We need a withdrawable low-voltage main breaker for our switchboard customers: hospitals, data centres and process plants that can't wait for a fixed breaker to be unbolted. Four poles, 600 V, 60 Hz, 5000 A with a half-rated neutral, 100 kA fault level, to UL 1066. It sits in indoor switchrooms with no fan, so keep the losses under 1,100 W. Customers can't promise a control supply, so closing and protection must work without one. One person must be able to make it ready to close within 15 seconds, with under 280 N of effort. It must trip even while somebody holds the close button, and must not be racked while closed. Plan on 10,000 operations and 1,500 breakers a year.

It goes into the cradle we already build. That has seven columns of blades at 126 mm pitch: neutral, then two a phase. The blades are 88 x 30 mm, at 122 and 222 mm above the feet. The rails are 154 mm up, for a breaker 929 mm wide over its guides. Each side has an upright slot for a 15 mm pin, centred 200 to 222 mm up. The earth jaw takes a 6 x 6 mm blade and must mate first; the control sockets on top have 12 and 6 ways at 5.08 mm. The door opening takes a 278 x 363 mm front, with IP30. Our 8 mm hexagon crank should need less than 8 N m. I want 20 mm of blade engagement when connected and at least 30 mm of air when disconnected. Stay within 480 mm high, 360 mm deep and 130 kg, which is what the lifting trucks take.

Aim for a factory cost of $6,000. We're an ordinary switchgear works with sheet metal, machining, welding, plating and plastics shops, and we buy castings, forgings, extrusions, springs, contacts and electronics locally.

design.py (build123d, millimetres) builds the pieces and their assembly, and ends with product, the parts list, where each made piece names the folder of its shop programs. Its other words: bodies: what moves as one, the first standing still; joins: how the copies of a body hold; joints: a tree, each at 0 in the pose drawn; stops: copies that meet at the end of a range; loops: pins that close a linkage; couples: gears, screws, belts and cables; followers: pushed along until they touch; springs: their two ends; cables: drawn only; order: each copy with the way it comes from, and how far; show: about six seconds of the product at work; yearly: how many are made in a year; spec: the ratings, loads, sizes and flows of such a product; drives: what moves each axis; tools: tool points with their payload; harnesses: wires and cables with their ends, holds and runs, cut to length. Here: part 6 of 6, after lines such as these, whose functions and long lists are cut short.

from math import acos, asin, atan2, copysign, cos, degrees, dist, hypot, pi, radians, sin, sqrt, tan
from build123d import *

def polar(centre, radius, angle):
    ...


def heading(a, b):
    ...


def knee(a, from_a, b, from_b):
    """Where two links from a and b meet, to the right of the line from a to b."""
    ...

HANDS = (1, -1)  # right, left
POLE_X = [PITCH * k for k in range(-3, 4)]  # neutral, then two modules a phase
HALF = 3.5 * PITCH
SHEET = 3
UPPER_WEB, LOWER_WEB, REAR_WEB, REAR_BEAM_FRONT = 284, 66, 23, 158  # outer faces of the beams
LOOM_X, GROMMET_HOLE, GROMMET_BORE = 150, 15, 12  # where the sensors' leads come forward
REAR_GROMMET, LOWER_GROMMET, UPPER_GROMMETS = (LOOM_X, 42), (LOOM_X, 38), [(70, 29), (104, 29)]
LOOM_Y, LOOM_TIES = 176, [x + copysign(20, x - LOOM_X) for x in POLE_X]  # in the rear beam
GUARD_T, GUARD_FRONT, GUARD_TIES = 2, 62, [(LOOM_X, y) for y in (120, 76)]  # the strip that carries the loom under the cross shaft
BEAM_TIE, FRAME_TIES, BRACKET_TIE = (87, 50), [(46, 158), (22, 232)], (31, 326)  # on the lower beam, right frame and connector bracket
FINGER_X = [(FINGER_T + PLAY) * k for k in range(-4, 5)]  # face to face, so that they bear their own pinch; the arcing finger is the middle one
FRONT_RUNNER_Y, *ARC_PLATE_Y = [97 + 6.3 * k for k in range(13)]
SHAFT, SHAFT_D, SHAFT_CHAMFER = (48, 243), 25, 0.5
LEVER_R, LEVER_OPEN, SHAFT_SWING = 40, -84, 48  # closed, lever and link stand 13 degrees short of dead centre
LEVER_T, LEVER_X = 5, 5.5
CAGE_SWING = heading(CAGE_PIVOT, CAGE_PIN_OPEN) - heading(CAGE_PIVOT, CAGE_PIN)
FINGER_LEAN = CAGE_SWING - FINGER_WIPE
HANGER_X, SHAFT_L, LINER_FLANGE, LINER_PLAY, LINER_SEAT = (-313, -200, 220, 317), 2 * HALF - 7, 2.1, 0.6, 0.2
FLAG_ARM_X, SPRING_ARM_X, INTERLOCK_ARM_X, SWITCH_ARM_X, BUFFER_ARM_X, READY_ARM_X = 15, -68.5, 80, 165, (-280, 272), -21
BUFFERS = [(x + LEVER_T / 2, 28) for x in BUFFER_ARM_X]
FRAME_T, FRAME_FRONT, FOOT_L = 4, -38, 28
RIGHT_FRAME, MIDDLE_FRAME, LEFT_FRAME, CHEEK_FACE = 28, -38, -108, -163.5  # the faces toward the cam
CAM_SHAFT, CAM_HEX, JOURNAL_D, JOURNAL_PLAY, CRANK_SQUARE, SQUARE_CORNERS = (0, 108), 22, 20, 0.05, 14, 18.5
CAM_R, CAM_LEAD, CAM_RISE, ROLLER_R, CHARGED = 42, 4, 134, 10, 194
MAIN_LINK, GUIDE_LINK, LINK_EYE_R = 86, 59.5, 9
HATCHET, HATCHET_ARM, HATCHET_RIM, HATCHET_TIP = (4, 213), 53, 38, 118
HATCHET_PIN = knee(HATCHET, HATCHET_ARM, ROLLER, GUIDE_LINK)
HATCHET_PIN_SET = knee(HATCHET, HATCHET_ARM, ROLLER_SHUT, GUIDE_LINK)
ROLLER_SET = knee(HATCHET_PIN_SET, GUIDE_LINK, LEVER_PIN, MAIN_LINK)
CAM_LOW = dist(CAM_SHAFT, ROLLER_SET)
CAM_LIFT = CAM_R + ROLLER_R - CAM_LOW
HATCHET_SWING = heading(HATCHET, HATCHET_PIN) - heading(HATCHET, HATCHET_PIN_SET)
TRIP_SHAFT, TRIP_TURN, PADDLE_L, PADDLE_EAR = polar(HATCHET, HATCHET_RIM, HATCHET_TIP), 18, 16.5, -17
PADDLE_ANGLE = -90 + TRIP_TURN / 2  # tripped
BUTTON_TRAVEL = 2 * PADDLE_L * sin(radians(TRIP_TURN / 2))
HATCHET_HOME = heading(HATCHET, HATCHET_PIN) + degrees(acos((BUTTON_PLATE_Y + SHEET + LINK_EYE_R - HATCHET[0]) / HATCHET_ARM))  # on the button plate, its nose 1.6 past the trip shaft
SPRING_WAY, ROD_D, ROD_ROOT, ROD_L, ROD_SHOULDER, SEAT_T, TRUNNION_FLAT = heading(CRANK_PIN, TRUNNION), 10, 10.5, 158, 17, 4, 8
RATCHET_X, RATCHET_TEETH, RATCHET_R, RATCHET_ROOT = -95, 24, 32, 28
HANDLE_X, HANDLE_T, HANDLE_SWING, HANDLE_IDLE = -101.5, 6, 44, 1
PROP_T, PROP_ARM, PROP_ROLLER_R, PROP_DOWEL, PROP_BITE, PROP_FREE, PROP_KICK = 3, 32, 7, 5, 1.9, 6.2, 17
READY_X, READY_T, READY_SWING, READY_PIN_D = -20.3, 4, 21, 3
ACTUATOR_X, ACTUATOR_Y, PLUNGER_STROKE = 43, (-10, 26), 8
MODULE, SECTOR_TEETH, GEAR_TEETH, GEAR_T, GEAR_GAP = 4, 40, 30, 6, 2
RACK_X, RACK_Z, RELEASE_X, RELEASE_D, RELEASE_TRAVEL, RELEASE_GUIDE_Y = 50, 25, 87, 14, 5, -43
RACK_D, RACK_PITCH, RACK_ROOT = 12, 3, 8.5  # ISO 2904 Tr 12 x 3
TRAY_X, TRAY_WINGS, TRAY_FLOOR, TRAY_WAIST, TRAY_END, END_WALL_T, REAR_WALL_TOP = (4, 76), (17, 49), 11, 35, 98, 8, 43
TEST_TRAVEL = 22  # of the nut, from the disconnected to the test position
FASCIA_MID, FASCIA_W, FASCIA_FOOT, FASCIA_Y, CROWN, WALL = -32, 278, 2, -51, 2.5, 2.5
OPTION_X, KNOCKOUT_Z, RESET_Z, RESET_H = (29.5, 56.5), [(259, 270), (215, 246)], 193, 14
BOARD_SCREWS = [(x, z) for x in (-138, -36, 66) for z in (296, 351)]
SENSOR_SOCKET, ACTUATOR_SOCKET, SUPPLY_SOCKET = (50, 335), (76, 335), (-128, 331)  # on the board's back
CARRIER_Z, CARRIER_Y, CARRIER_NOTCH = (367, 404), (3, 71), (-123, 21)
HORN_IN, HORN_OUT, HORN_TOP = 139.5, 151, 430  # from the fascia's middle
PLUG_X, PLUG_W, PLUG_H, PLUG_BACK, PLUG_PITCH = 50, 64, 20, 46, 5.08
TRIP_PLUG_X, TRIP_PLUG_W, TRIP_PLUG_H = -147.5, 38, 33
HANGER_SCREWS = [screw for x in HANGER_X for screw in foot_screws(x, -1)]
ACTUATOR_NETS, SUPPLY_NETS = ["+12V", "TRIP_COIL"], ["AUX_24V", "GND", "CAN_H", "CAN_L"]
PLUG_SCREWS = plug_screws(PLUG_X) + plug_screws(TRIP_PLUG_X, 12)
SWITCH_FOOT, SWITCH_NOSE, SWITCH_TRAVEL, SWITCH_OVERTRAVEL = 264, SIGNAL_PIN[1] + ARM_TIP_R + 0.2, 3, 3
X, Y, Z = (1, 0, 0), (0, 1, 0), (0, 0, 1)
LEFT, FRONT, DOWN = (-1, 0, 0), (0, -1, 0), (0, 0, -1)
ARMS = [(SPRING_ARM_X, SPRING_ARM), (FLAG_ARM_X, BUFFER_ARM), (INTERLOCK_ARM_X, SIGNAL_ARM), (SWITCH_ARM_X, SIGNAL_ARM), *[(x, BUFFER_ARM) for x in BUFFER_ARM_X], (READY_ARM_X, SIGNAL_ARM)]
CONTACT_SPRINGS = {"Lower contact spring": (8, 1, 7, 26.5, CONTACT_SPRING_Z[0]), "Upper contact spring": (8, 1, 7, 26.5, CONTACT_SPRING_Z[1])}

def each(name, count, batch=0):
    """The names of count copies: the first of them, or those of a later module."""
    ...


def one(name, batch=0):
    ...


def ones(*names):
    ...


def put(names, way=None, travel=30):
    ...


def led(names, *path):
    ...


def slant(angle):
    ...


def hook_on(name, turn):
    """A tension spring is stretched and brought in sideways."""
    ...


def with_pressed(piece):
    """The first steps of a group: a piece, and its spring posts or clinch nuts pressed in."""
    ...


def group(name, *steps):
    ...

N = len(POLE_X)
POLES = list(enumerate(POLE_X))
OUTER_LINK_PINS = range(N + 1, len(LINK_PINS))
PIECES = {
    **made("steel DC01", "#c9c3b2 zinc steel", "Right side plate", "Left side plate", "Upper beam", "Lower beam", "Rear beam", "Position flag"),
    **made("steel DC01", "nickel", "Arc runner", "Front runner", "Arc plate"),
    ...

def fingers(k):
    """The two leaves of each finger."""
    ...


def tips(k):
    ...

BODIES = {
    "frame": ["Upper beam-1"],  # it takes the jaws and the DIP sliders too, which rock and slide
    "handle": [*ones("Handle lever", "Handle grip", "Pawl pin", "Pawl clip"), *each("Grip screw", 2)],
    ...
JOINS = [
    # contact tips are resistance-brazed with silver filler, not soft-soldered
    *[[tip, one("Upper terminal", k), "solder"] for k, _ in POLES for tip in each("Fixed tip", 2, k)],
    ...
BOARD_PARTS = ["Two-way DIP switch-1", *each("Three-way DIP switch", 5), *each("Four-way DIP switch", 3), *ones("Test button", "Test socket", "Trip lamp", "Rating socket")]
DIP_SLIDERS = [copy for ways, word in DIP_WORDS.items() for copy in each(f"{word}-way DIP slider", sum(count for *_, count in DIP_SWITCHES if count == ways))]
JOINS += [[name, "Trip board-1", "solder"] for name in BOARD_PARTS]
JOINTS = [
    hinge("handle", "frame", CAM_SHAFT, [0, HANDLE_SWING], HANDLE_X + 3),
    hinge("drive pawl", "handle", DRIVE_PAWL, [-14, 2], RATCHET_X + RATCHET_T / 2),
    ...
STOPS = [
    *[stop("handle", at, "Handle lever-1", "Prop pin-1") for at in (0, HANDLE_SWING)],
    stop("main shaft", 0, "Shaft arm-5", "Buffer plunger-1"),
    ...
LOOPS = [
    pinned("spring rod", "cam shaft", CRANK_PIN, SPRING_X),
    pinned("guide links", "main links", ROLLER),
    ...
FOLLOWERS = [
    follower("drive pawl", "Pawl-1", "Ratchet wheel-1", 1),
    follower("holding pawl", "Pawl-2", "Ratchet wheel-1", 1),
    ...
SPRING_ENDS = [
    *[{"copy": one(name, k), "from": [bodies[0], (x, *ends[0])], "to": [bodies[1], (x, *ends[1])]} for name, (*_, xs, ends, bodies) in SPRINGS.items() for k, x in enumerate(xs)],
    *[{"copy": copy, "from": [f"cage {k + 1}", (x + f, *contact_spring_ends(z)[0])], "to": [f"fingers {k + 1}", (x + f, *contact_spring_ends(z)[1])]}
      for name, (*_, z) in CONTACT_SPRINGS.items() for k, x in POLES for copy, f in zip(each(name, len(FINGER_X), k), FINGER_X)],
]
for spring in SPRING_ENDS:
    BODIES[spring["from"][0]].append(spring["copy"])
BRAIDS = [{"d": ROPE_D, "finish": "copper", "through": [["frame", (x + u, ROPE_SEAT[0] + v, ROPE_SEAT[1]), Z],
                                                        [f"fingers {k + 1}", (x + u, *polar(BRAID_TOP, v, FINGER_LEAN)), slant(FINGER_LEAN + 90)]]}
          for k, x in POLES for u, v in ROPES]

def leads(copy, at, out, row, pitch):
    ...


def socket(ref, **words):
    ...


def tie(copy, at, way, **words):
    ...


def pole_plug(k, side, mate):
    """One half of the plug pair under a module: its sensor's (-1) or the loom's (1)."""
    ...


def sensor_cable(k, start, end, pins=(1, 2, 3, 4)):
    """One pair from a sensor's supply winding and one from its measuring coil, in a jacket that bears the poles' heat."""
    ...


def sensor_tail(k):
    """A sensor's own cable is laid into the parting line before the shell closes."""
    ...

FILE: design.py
def sensor_loom():
    """Tied into the rear beam with a loop to each module, it comes forward under the cross shaft and rises along the right frame, where the actuator's leads join it.
    The crimped contacts go into the board's housings once they are through the grommets."""
    ties = {f"tie {k + 1}": tie("Rear beam-1", (x, LOOM_Y, REAR_WEB + SHEET + 3), X, after="Grommet-1") for k, x in enumerate(LOOM_TIES)}
    ties["fork"] = {"at": (LOOM_X, REAR_BEAM_FRONT + 6, REAR_GROMMET[1]), "along": FRONT}
    row = sorted((hold["at"][0], name) for name, hold in ties.items())
    trunk = [[a, xb - xa + (10 if "fork" in (a, b) else 2), b] for (xa, a), (xb, b) in zip(row, row[1:])]
    loops = [[f"pole {k + 1}", 62, (x + copysign(29, x - LOOM_X), LOOM_Y - 2, 42), f"tie {k + 1}"] for k, x in enumerate(LOOM_TIES)]
    low, high = [tie("Right frame-1", (RIGHT_FRAME + FRAME_T + 4.5, *point), Z) for point in FRAME_TIES]
    guard = {f"guard {k + 1}": tie("Loom guard-1", (*point, REAR_WEB + 4), FRONT) for k, point in enumerate(GUARD_TIES)}
    riser = ["fork", 52, "guard 1", 45, "guard 2", 145, (*LOWER_GROMMET, LOWER_WEB), (130, 44, 84), "beam",
             115, "low", 82, "high", 125, (*UPPER_GROMMETS[0], UPPER_WEB), "plugs"]
    return {
        "name": "Sensor loom", "after": "@trip front",
        "ends": {**{f"pole {k + 1}": pole_plug(k, 1, f"Sensor {k + 1}.plug") for k, _ in POLES},
                 "actuator": leads("Trip actuator-1", (ACTUATOR_X, ACTUATOR_Y[1] - 10, RESET_Z + 10), Z, X, 2),
                 "sensors": socket("J1", fitted_in_place=True), "trip": socket("J2", fitted_in_place=True)},
        "holds": {**ties, **guard, "beam": tie("Lower beam-1", (*BEAM_TIE, LOWER_WEB + 4.5), LEFT), "low": low, "high": high,
                  "plugs": {"at": (UPPER_GROMMETS[0][0] - 4, 8, SENSOR_SOCKET[1] - 2), "along": FRONT}},
        "runs": [*loops, *trunk, {"via": riser, "cover": "braid"}, ["actuator", 32, "high"], ["plugs", 46, "sensors"], ["plugs", 43, "trip"]],
        "cables": [sensor_cable(k, f"pole {k + 1}", "sensors", [2 * (pair * N + k) + pin for pair in (0, 1) for pin in (1, 2)]) for k, _ in POLES],
        "wires": [[net, f"actuator.{k + 1}", f"trip.{k + 1}", f"AWG24 {colour}", 1] for k, (net, colour) in enumerate(zip(ACTUATOR_NETS, ("red", "black")))],
    }


SWITCH_SIDE = SWITCH_ARM_X + LEVER_T / 2 - 22
SWITCH_TABS = {f"{pole + 1}{way}": (SWITCH_SIDE, 23 + 7 * pole, SWITCH_FOOT + 4 + 5 * row) for pole in range(4) for row, way in enumerate((1, 2, 4))}  # EN 50005 numbers
HARNESSES = [
    *[sensor_tail(k) for k, _ in POLES],
    sensor_loom(),
    {"name": "Auxiliary contacts", "after": "Bracket screw-1",
     "ends": {"switch": {"on": "Auxiliary switch-1", "by": "spade 2.8", "at": (SWITCH_SIDE, 33.5, SWITCH_FOOT + 9), "out": LEFT, "row": Y, "pins": SWITCH_TABS},
              "plug": leads("Secondary plug-1", (PLUG_X, PLUG_BACK, CARRIER_Z[0] + 14), FRONT, X, PLUG_PITCH)},
     "holds": {"tie": tie("Right connector bracket-1", (FASCIA_MID + HORN_OUT - 5, *BRACKET_TIE), Z)},
     "runs": [["switch", 85, (*UPPER_GROMMETS[1], UPPER_WEB), "tie"],
              # bent by hand to pass the rail's window clear of its edges
              {"via": ["tie", 114, (PLUG_X + 55, 28, CARRIER_Z[0] - 22), (PLUG_X + 12, 24, CARRIER_Z[0] - 16), (PLUG_X, 23, CARRIER_Z[0] + 4), "plug"], "dressed": True}],
     "wires": [[f"AUX_{tab}", f"switch.{tab}", f"plug.{k + 1}", "0.75 mm2 black", 5 * (tab[1] != "2")] for k, tab in enumerate(SWITCH_TABS)]},
    {"name": "Supply and bus", "after": "Bracket screw-1",
     "ends": {"plug": leads("Trip plug-1", (TRIP_PLUG_X, 33, CARRIER_Z[0]), DOWN, X, PLUG_PITCH), "board": socket("J3")},
     "runs": [{"via": ["plug", 90, "board"], "cover": "twisted"}],
     "wires": [[net, f"plug.{k + 1}", f"board.{k + 1}", f"AWG24 {colour}", amps] for k, (net, colour, amps) in enumerate(zip(SUPPLY_NETS, ("red", "black", "yellow", "green"), (0.6, 0.6, 0.05, 0.05)))]},
]


def pole_steps(k):
    """One module, built aside. The tips are brazed on before a moulding comes near."""
    rearward, tip_way = slant(CAGE_SWING), slant(FINGER_LEAN)
    return [
        group(f"fixed contact {k + 1}", put(one("Upper terminal", k)), put(each("Fixed tip", 2, k), FRONT), put(one("Arc runner", k), Z),
              put(one("Runner tip", k), FRONT), put(each("Runner screw", 2, k), Z, 110)),
        group(f"lower contact {k + 1}", put(one("Lower terminal", k)), put(one("Current sensor", k), Y, 60)),
        *[group(f"tipped {left}", put(left), put(right, X), put(tip, tip_way)) for (left, right), tip in zip(fingers(k), tips(k))],
        group(f"cage {k + 1}", put(one("Cage", k)), put(one("Pole link", k), FRONT), put(one("Link pin", k), X, 70), put(one("Link clip", k), FRONT),
              put([copy for name in CONTACT_SPRINGS for copy in each(name, len(FINGER_X), k)], rearward, 50), *[put(f"@tipped {left}", rearward, 70) for left, _ in fingers(k)],
              put(one("Finger pin", k), X, 115), put(one("Cage pivot", k), X, 120)),
        group(f"moving contact {k + 1}", put(f"@cage {k + 1}"), put(f"@lower contact {k + 1}", Y, 60)),
        group(f"pole {k + 1}", put(one("Left pole shell", k)), put(each("Nut plate", 3, k) + each("Chute nut", 2, k), X), put(f"@fixed contact {k + 1}", X, 60),
              put(f"@moving contact {k + 1}", X, 130), put(one("Right pole shell", k), X, 70), put(each("Shell screw", 4, k), X, 85)),
    ]


def chute_steps(k):
    right, left = each("Chute cheek", 2, k)
    return [
        group(f"plate pack {k + 1}", put(left), put([one("Front runner", k), *each("Arc plate", len(ARC_PLATE_Y), k)], X), put(right, X)),
        group(f"chute {k + 1}", put(one("Chute body", k)), put(f"@plate pack {k + 1}", Z, 100), put(one("Chute filter", k), Z), put(one("Chute cover", k), Z),
              put(each("Chute cover screw", 4, k), Z)),
        put(f"@chute {k + 1}", Z, 110),
    ]


def cluster_steps(k):
    return [group(f"cluster {k + 1}", put(one("Jaw holder", k)), put(each("Jaw", 12, k), FRONT, 60), put(each("Jaw spring", 2, k), FRONT, 45)), put(f"@cluster {k + 1}", Y, 65)]


def side_steps(k, hand, out):
    back = (-out[0], 0, 0)
    return [
        group(f"{hand} gear", put(f"{hand} racking gear-1"), put(one("Drive pin", k), out)),
        group(f"{hand} side", put(f"{hand} side plate-1"), put(one("Shaft cap", k), back), put(one("Cross shaft bush", k), out), put(one("Thrust washer", k), out),
              put(f"@{hand} gear", out), put(one("Gear stud", k), out)),
        put(f"@{hand} side", out, 40), put([one("Tie screw", k), *each("Side screw", 3, k), *["Side screw-7"] * k], out),
    ]


def guide_steps(k, hand, out):
    return [put(one("Racking sector", k), out), put(one("Sector clip", k), slant(-45), 20),
            group(f"{hand} guide", put(f"{hand} guide block-1"), put(one("Guide stop", k), out)), put(f"@{hand} guide", out), put(each("Guide screw", 2, k), out)]


def bracket_steps(k, hand, out):
    return [group(f"{hand} bracket", put(f"{hand} guide horn-1"), put(f"{hand} connector bracket-1", out), put(one("Horn plate", k), out),
                  put([one("Horn screw", k), one("Horn screw", k + 2), one("Bracket peg", k)], out))]


ON_SHAFT = sorted([*zip([x + u for x in POLE_X for u in (LEVER_X, -LEVER_X)], each("Pole lever", 2 * N)), *zip([x for x, _ in ARMS], each("Shaft arm", len(ARMS)))], key=lambda item: abs(item[0]))
SIDES = [(0, "Right", X), (1, "Left", LEFT)]

ORDER = [
    *[step for k, _ in POLES for step in pole_steps(k)],
    *with_pressed("Rear beam-1"), put("Grommet-1", FRONT), *[put(f"@pole {k + 1}", Z, 350) for k in sorted(range(N), key=lambda k: abs(POLE_X[k] - LOOM_X))], put(each("Pole screw", N, 2), Y),
    group("lower beam", *with_pressed("Lower beam-1")), put("@lower beam", FRONT), put("Grommet-2", DOWN, 45), led(each("Pole screw", N, 1), (0, -20, 0), (0, 0, -25), (0, -60, 0)),
    put("Tie bar-1", Y),
    group("main shaft", put("Main shaft-1"), *[put(name, X if x > 0 else LEFT, HALF - abs(x) + 10) for x, name in ON_SHAFT], led(["Spring pin-1", "Signal pin-1"], (30, 0, 0), (0, -30, 0))),
    put("@main shaft", FRONT, 60),
    led([one("Link pin", k) for k in OUTER_LINK_PINS], (30, 0, 0), (0, -60, 0)), put([one("Link clip", k) for k in OUTER_LINK_PINS], FRONT, 50),
    led("Interlock bar-1", (0, 0, 35), (0, -40, 0)), led("Signal pin-2", (12, 0, 0), (0, -40, 0)),
    group("upper beam", *with_pressed("Upper beam-1"), *[put([one("Buffer", k), one("Buffer plunger", k)], Z) for k in range(len(BUFFERS))],
          put(each("Buffer nut", 2), Z, 40), put(each("Buffer nut", 2, 1) + each("Grommet", 2, 1), DOWN), put(ones("Auxiliary switch", "Switch plunger"), DOWN), put(each("Switch screw", 2), Z, 40)),
    put("@upper beam", Z, 120), led(each("Pole screw", N), (0, -20, 0), (0, 0, 80)),
    group("cross shaft", put("Cross shaft-1"), put("Racking lever-2", X, 450), put("Racking lever-1", X, 450)),
    put("@cross shaft", DOWN, 60),
    *[step for hand in SIDES for step in side_steps(*hand)],
    put("Bonding screw-1", X), led("Bonding nut-1", (-15, 0, 0), (0, -30, 0)),
    *[step for k in range(len(HANGER_X)) for step in (group(f"hanger {k + 1}", *with_pressed(one("Shaft hanger", k)), put(one("Shaft liner", k + 3), Y, 40)), put(f"@hanger {k + 1}", FRONT, 70))],
    put(each("Hanger screw", len(HANGER_SCREWS)), Z, 90),
    group("earth contact", put("Earth bracket-1"), put("Earth blade-1", DOWN), put(each("Earth rivet", 2), Z, 40)),
    put("@earth contact", X), put(each("Earth screw", 2), X),
    *[step for hand in SIDES for step in guide_steps(*hand)],

    group("right frame", *with_pressed("Right frame-1"), put("Cam shaft bush-1", LEFT), put(ones("Bearing outer ring", "Bearing inner ring"), X), put("Shaft liner-1", Y, 40),
          put("Trip rocker-1", X), put("Rocker screw-1", X), put(ones("Trip actuator", "Trip plunger"), X), put(each("Actuator screw", 2), LEFT, 45), put("Plunger pin-1", X),
          put("State flag-1", LEFT, 45), put("State flag screw-1", LEFT, 60)),
    group("middle frame", *with_pressed("Middle frame-1"), put(["Bearing outer ring-2", "Bearing inner ring-2"], LEFT), put("Shaft liner-2", Y, 40),
          put("Spring flag-1", X, 40), put("Spring flag screw-1", X, 60), put("Spring bar-1", X, 130)),
    group("left frame", *with_pressed("Left frame-1"), put("Cam shaft bush-2", LEFT, 40), put("Shaft liner-3", Y, 40)),
    *[group(name, *with_pressed(piece)) for name, piece in (("cheek", "Spring cheek-1"), ("hatchet", "Hatchet-1"), ("drive pawl", "Pawl-1"), ("holding pawl", "Pawl-2"))],
    group("paddle", *with_pressed("Trip paddle-1"), put("Ready pin-1", LEFT)),
    group("outer paddle", put("Trip paddle-2"), put("Trip pin-1", X)),
    group("prop", put("Closing prop-1"), put(["Prop peg-1", *each("Prop dowel", 2)], X), put("Prop roller-1", X), put("Closing prop-2", X), put("Prop pin-1", X, 110), put("Prop sleeve-1", LEFT, 90)),
    group("ready lever", *with_pressed("Ready lever-1"), put("Close link-1", X), put("Close link screw-1", X)),
    group("trip shaft", put("Trip shaft-1"), put("@paddle", LEFT, 45), put("Paddle dowel-1", slant(PADDLE_ANGLE + 90))),
    group("roller", put("Roller-1"), put("Roller bush-1", X)),
    group("toggle", put("Toggle pin-2"), put("Main link-1", LEFT, 40), put("Guide link-1", LEFT, 40), put("@roller", LEFT), put(one("Link pin", N), X),
          put("@hatchet", LEFT, 50), put("Closing cam-1", LEFT), put("Guide link-2", LEFT), put(one("Link clip", N), FRONT), put("Main link-2", LEFT), put("Toggle clip-2", FRONT),
          put("@trip shaft", slant(HATCHET_TIP))),
    group("handle", *with_pressed("Handle lever-1"), put("Pawl pin-1", LEFT), put("@drive pawl", X), put("Pawl clip-1", FRONT, 110),
          hook_on("Drive pawl spring", -90), put("Handle grip-1", X), put(each("Grip screw", 2), LEFT)),
    group("crank", put("Spring crank-1"), put("Crank pin-1", LEFT)),
    group("closing spring", put("Rod eye-1"), *[put(names, slant(SPRING_WAY), 180) for names in ("Spring rod-1", "Spring seat-1", ones("Inner closing spring", "Closing spring"), "Spring seat-2")],
          put("Seat pin-1", X, 40), put("Trunnion-1", slant(SPRING_WAY), 40)),
    group("mechanism", put("@right frame"), put("Frame pin-1", X, 110), put("Hatchet sleeve-1", LEFT, 80), put("Cam shaft-1", LEFT, 90),
          put("End cam sleeve-1", LEFT, 155), put("@toggle", LEFT, 180), put("Latch sleeve-1", LEFT, 120),
          put("Short cam sleeve-1", LEFT, 125), put("Latch disc-1", LEFT, 110), put("Flag eccentric-1", LEFT, 105),
          put("@ready lever", LEFT, 120), put("Ready sleeve-1", LEFT, 120), put("@prop", LEFT, 120), put("Button plate-1", LEFT, 160), put("@middle frame", LEFT, 140),
          put(["Frame clip-1", *each("Trip shaft clip", 2)], FRONT, 60), put("@outer paddle", X), put("Paddle dowel-2", slant(PADDLE_ANGLE - 90), 50),
          put(ones("Long cam sleeve", "Pawl sleeve"), LEFT, 90), put("Ratchet wheel-1", LEFT, 40), put("@holding pawl", LEFT, 60), put("@handle", LEFT, 50),
          put("@left frame", LEFT, 40), put(["Frame clip-2", "Frame clip-3"], FRONT, 70), put("@crank", LEFT), put("Crank dowel-1", FRONT, 70),
          put("@closing spring", LEFT, 50), put("Crank clip-1", FRONT, 60),
          *[hook_on(f"{name} spring", -90) for name in ("Hatchet", "Prop", "Trip", "Handle")], hook_on("Ready spring", 90), hook_on("Holding pawl spring", 90)),
    put("@mechanism", FRONT, 110), led("@cheek", (-8, 0, 0), (0, 0, -2), (0, -110, 0)), put(each("Upper frame screw", 8), Z, 90), put(each("Lower frame screw", 6), DOWN, 45),
    led("Toggle pin-1", (56, 0, 0), (0, 0, -40), (0, -110, 0)), put("Toggle clip-1", slant(210), 130),
    hook_on("Opening spring", 90), put("Lever pillar-1", X), put("Trip lever-1", X), put("Trip lever screw-1", X),

    group("racking nut", put("Racking nut-1"), put("Flag peg-1", DOWN)),
    group("racking drive", put("Racking tray-1"), put("Tray front wall-1", FRONT), put("Tray side wall-1", X), put("Tray rear wall-1", Z, 60),
          {**put("Position flag-1", slant(160), 70), "turn": {"at": (0, TRAY_END, TRAY_FLOOR), "axis": X, "angle": -20}}, put(each("Flag guide screw", 2), Z, 60), put("@racking nut", Z, 60),
          put(ones("Thrust bearing", "Thrust bearing washer"), Z, 40), put("Lock plate-1", Z, 40), put("Racking screw-1", FRONT, 125), put("Racking screw washer-1", Y, 110), put("Racking screw nut-1", Y, 110),
          *[led(link, (s * 7.5, 0, 0), (0, 130, 0)) for s, link in zip(HANDS, each("Racking link", 2))], put(each("Nut clip", 2), Z, 50),
          put("Release spring-1", Z, 40), put("Release button-1", FRONT, 70), put("Release clip-1", Z, 50)),
    put("@racking drive", DOWN, 70), put(each("Tray screw", 4), DOWN, 70),
    led("Toggle pin-3", (46, 0, 0), (0, 0, -40)), led("Toggle clip-3", (0, -20, 0), (0, 0, -40)), led(each("Tray screw", 2, 2), (0, -14, 0), (0, 0, -55)),
    put("Loom guard-1", DOWN), put(each("Guard screw", 2), DOWN, 35),

    *[step for k in range(2 * N) for step in cluster_steps(k)], put(each("Holder washer", 4 * N), Y, 50), put(each("Holder screw", 4 * N), Y, 50),
    *[step for k, _ in POLES for step in chute_steps(k)], put(each("Chute washer", 2 * N), Z), put(each("Front chute screw", N) + each("Rear chute screw", N), Z, 40),

    *[step for hand in SIDES for step in bracket_steps(*hand)],
    group("connector", put("Carrier rail-1"), put(ones("Secondary plug", "Trip plug"), Z), put(each("Plug screw", len(PLUG_SCREWS)), DOWN), put("Connector carrier-1", Z, 40), put(each("Carrier screw", 2), DOWN, 40),
          *[step for k, hand, out in SIDES for step in (put(f"@{hand} bracket", out), put(each("Rail screw", 2, k), out))]),
    put("Trip case-1", FRONT, 70), put(each("Trip case screw", 2), FRONT, 75),
    group("trip board", put("Trip board-1"), put(BOARD_PARTS + DIP_SLIDERS, FRONT)), put("@trip board", FRONT), put(each("Board screw", len(BOARD_SCREWS)), FRONT),
    group("trip front", put("Trip front-1"), put("Trip panel-1", FRONT)), put("@trip front", FRONT), put(each("Trip front screw", 2), FRONT),
    group("rating plug", put("Rating plug-1"), put("Rating resistor-1", Y)), put("@rating plug", FRONT),
    put("@connector", Z, 90), put(each("Bracket screw", 4), Z, 160),

    put(ones("Open button spring", "Close button spring"), FRONT), put(ones("Open button", "Close button", "Reset button"), FRONT, 40),
    put(ones("Outer left cover", "Outer right cover"), FRONT, 130), put(ones("Inner left cover", "Inner right cover"), FRONT, 130), put(each("Cover screw", 8), FRONT, 70),
    group("fascia", put("Fascia-1"), put(each("Clear cover insert", 2), FRONT)),
    put("@fascia", FRONT, 70), put(each("Fascia screw", 4), FRONT, 75), put("Centre panel-1", FRONT), put("Panel screw-1", FRONT),
    put("Accessory cover-1", FRONT), put("Clear cover-1", FRONT), put(each("Clear cover screw", 2), FRONT),
]


def move(seconds, steady=False, **values):
    return {"move": {name.replace("_", " "): value for name, value in values.items()}, "seconds": seconds, "steady": steady}


def closing(swing):
    """The cam lifts the latched toggle until the main shaft stands at swing; the shaft's arm lifts the ready lever."""
    roller = knee(HATCHET_PIN_SET, GUIDE_LINK, polar(SHAFT, LEVER_R, LEVER_OPEN + swing), MAIN_LINK)
    risen = degrees(asin((dist(CAM_SHAFT, roller) - ROLLER_LEAD - CAM_LOW) / CAM_LIFT)) / 90
    cam = CHARGED + CAM_LEAD + CAM_RISE * risen + heading(CAM_SHAFT, roller) - heading(CAM_SHAFT, ROLLER_SET)
    return move(0.1, True, cam_shaft=cam, main_shaft=swing, hatchet=-HATCHET_SWING, prop=-PROP_KICK, ready_lever=min(READY_SWING, READY_RATIO * (SHAFT_SWING - swing)))


def tripping(swing):
    """The roller runs off along the cam's dwell and swings the freed hatchet."""
    roller = knee(CAM_SHAFT, CAM_R + ROLLER_R + (ROLLER_LEAD if swing else 0), polar(SHAFT, LEVER_R, LEVER_OPEN + swing), MAIN_LINK)
    return move(0.08, True, main_shaft=swing, hatchet=heading(HATCHET, knee(HATCHET, HATCHET_ARM, roller, GUIDE_LINK)) - heading(HATCHET, HATCHET_PIN))


STROKE, ROLLER_LEAD = 2 * 360 / RATCHET_TEETH, 0.7  # two teeth a stroke; the thrown roller runs just clear of the cam
READY_RATIO = 0.7  # of the ready lever to the main shaft
SHOW = [
    *[step for k in range(1, 7) for step in (move(0.25, handle=HANDLE_IDLE + STROKE, cam_shaft=k * STROKE), move(0.15, handle=0))],
    move(0.1, cam_shaft=CHARGED), move(0.2, hatchet=-HATCHET_HOME, main_shaft=0), move(0.1, trip_shaft=-TRIP_TURN), move(0.1, ready_lever=READY_SWING, prop=0),
    move(0.2, close_button=BUTTON_TRAVEL, prop=-PROP_FREE, ready_lever=READY_SWING), move(0.05, prop=-PROP_KICK, ready_lever=READY_SWING, hatchet=-HATCHET_SWING, main_shaft=0),
    *[closing(SHAFT_SWING * share) for share in (0.2, 0.5, 0.8, 0.96, 1)], move(0.3, cam_shaft=360, close_button=0, prop=0, ready_lever=0),
    move(0.2, trip_plunger=PLUNGER_STROKE, trip_shaft=0), *[tripping(SHAFT_SWING * share) for share in (0.97, 0.85, 0.6, 0.25, 0)],
    move(0.3, open_button=BUTTON_TRAVEL, release=RELEASE_TRAVEL), move(1.4, open_button=0, racking_screw=360 * TEST_TRAVEL / RACK_PITCH), move(0.1, release=0),
]

product = {
    "name": "Withdrawable four-pole air circuit breaker, 5000 A",
    "yearly": 1500,
    "pieces": PIECES,
    "bodies": BODIES,
    "joins": JOINS,
    "joints": JOINTS,
    "stops": STOPS,
    "loops": LOOPS,
    "couples": [
        {"follows": "racking nut", "drive": "racking screw", "ratio": -RACK_PITCH / 360, "between": ["Racking nut-1", "Racking screw-1"]},
        *[{"follows": f"{hand.lower()} gear", "drive": "cross shaft", "ratio": -SECTOR_TEETH / GEAR_TEETH, "between": [f"{hand} racking gear-1", one("Racking sector", k)]} for k, hand, _ in SIDES],
    ],
    "followers": FOLLOWERS,
    "springs": SPRING_ENDS,
    # Supplies: main circuit 600 V, 2500 A a module, from the upper jaws through terminal, tips, fingers and braids to the lower jaws.
    # The seven current sensors feed the trip board (2 W), which pulses the trip actuator at 12 V, 1 A.
    # The auxiliary switch (250 V, 5 A) ends at the secondary plug; an optional supply for the board (24 V, 0.6 A while it trips) and its bus end at the trip plug.
    "cables": BRAIDS,
    "harnesses": HARNESSES,
    "drives": [{"joint": "trip plunger", "by": ones("Trip actuator", "Trip plunger"), "rated": 40, "peak": 60, "speed": 1000, "brake": False}],
    "order": ORDER,
    "show": SHOW,
    "spec": {"size": [929, None, None], "grams": 116000,
             "volts": 600, "amps": 5000, "hz": 60, "ka": 100, "watts_lost": 950, "cooling": "AN", "ip": "IP30",
             "loads": [{"joint": "handle", "newtons": 250}, {"joint": "racking screw", "newton_metres": 7}],
             "mates": [["Jaw-1", "jaws for cradle blade 88x30"], ["Right guide block-1", "guide for cradle track"], ["Earth blade-1", "earth blade 6x6"],
                       ["Secondary plug-1", "sliding contacts 12 at 5.08"], ["Racking screw-1", "crank hexagon 8"], ["Current sensor-1", "CT window 88x30"]],
             "swap": {"pull": FRONT, "grip": "Right side plate-1", "release": "release", "live": False, "tools": True}},
}
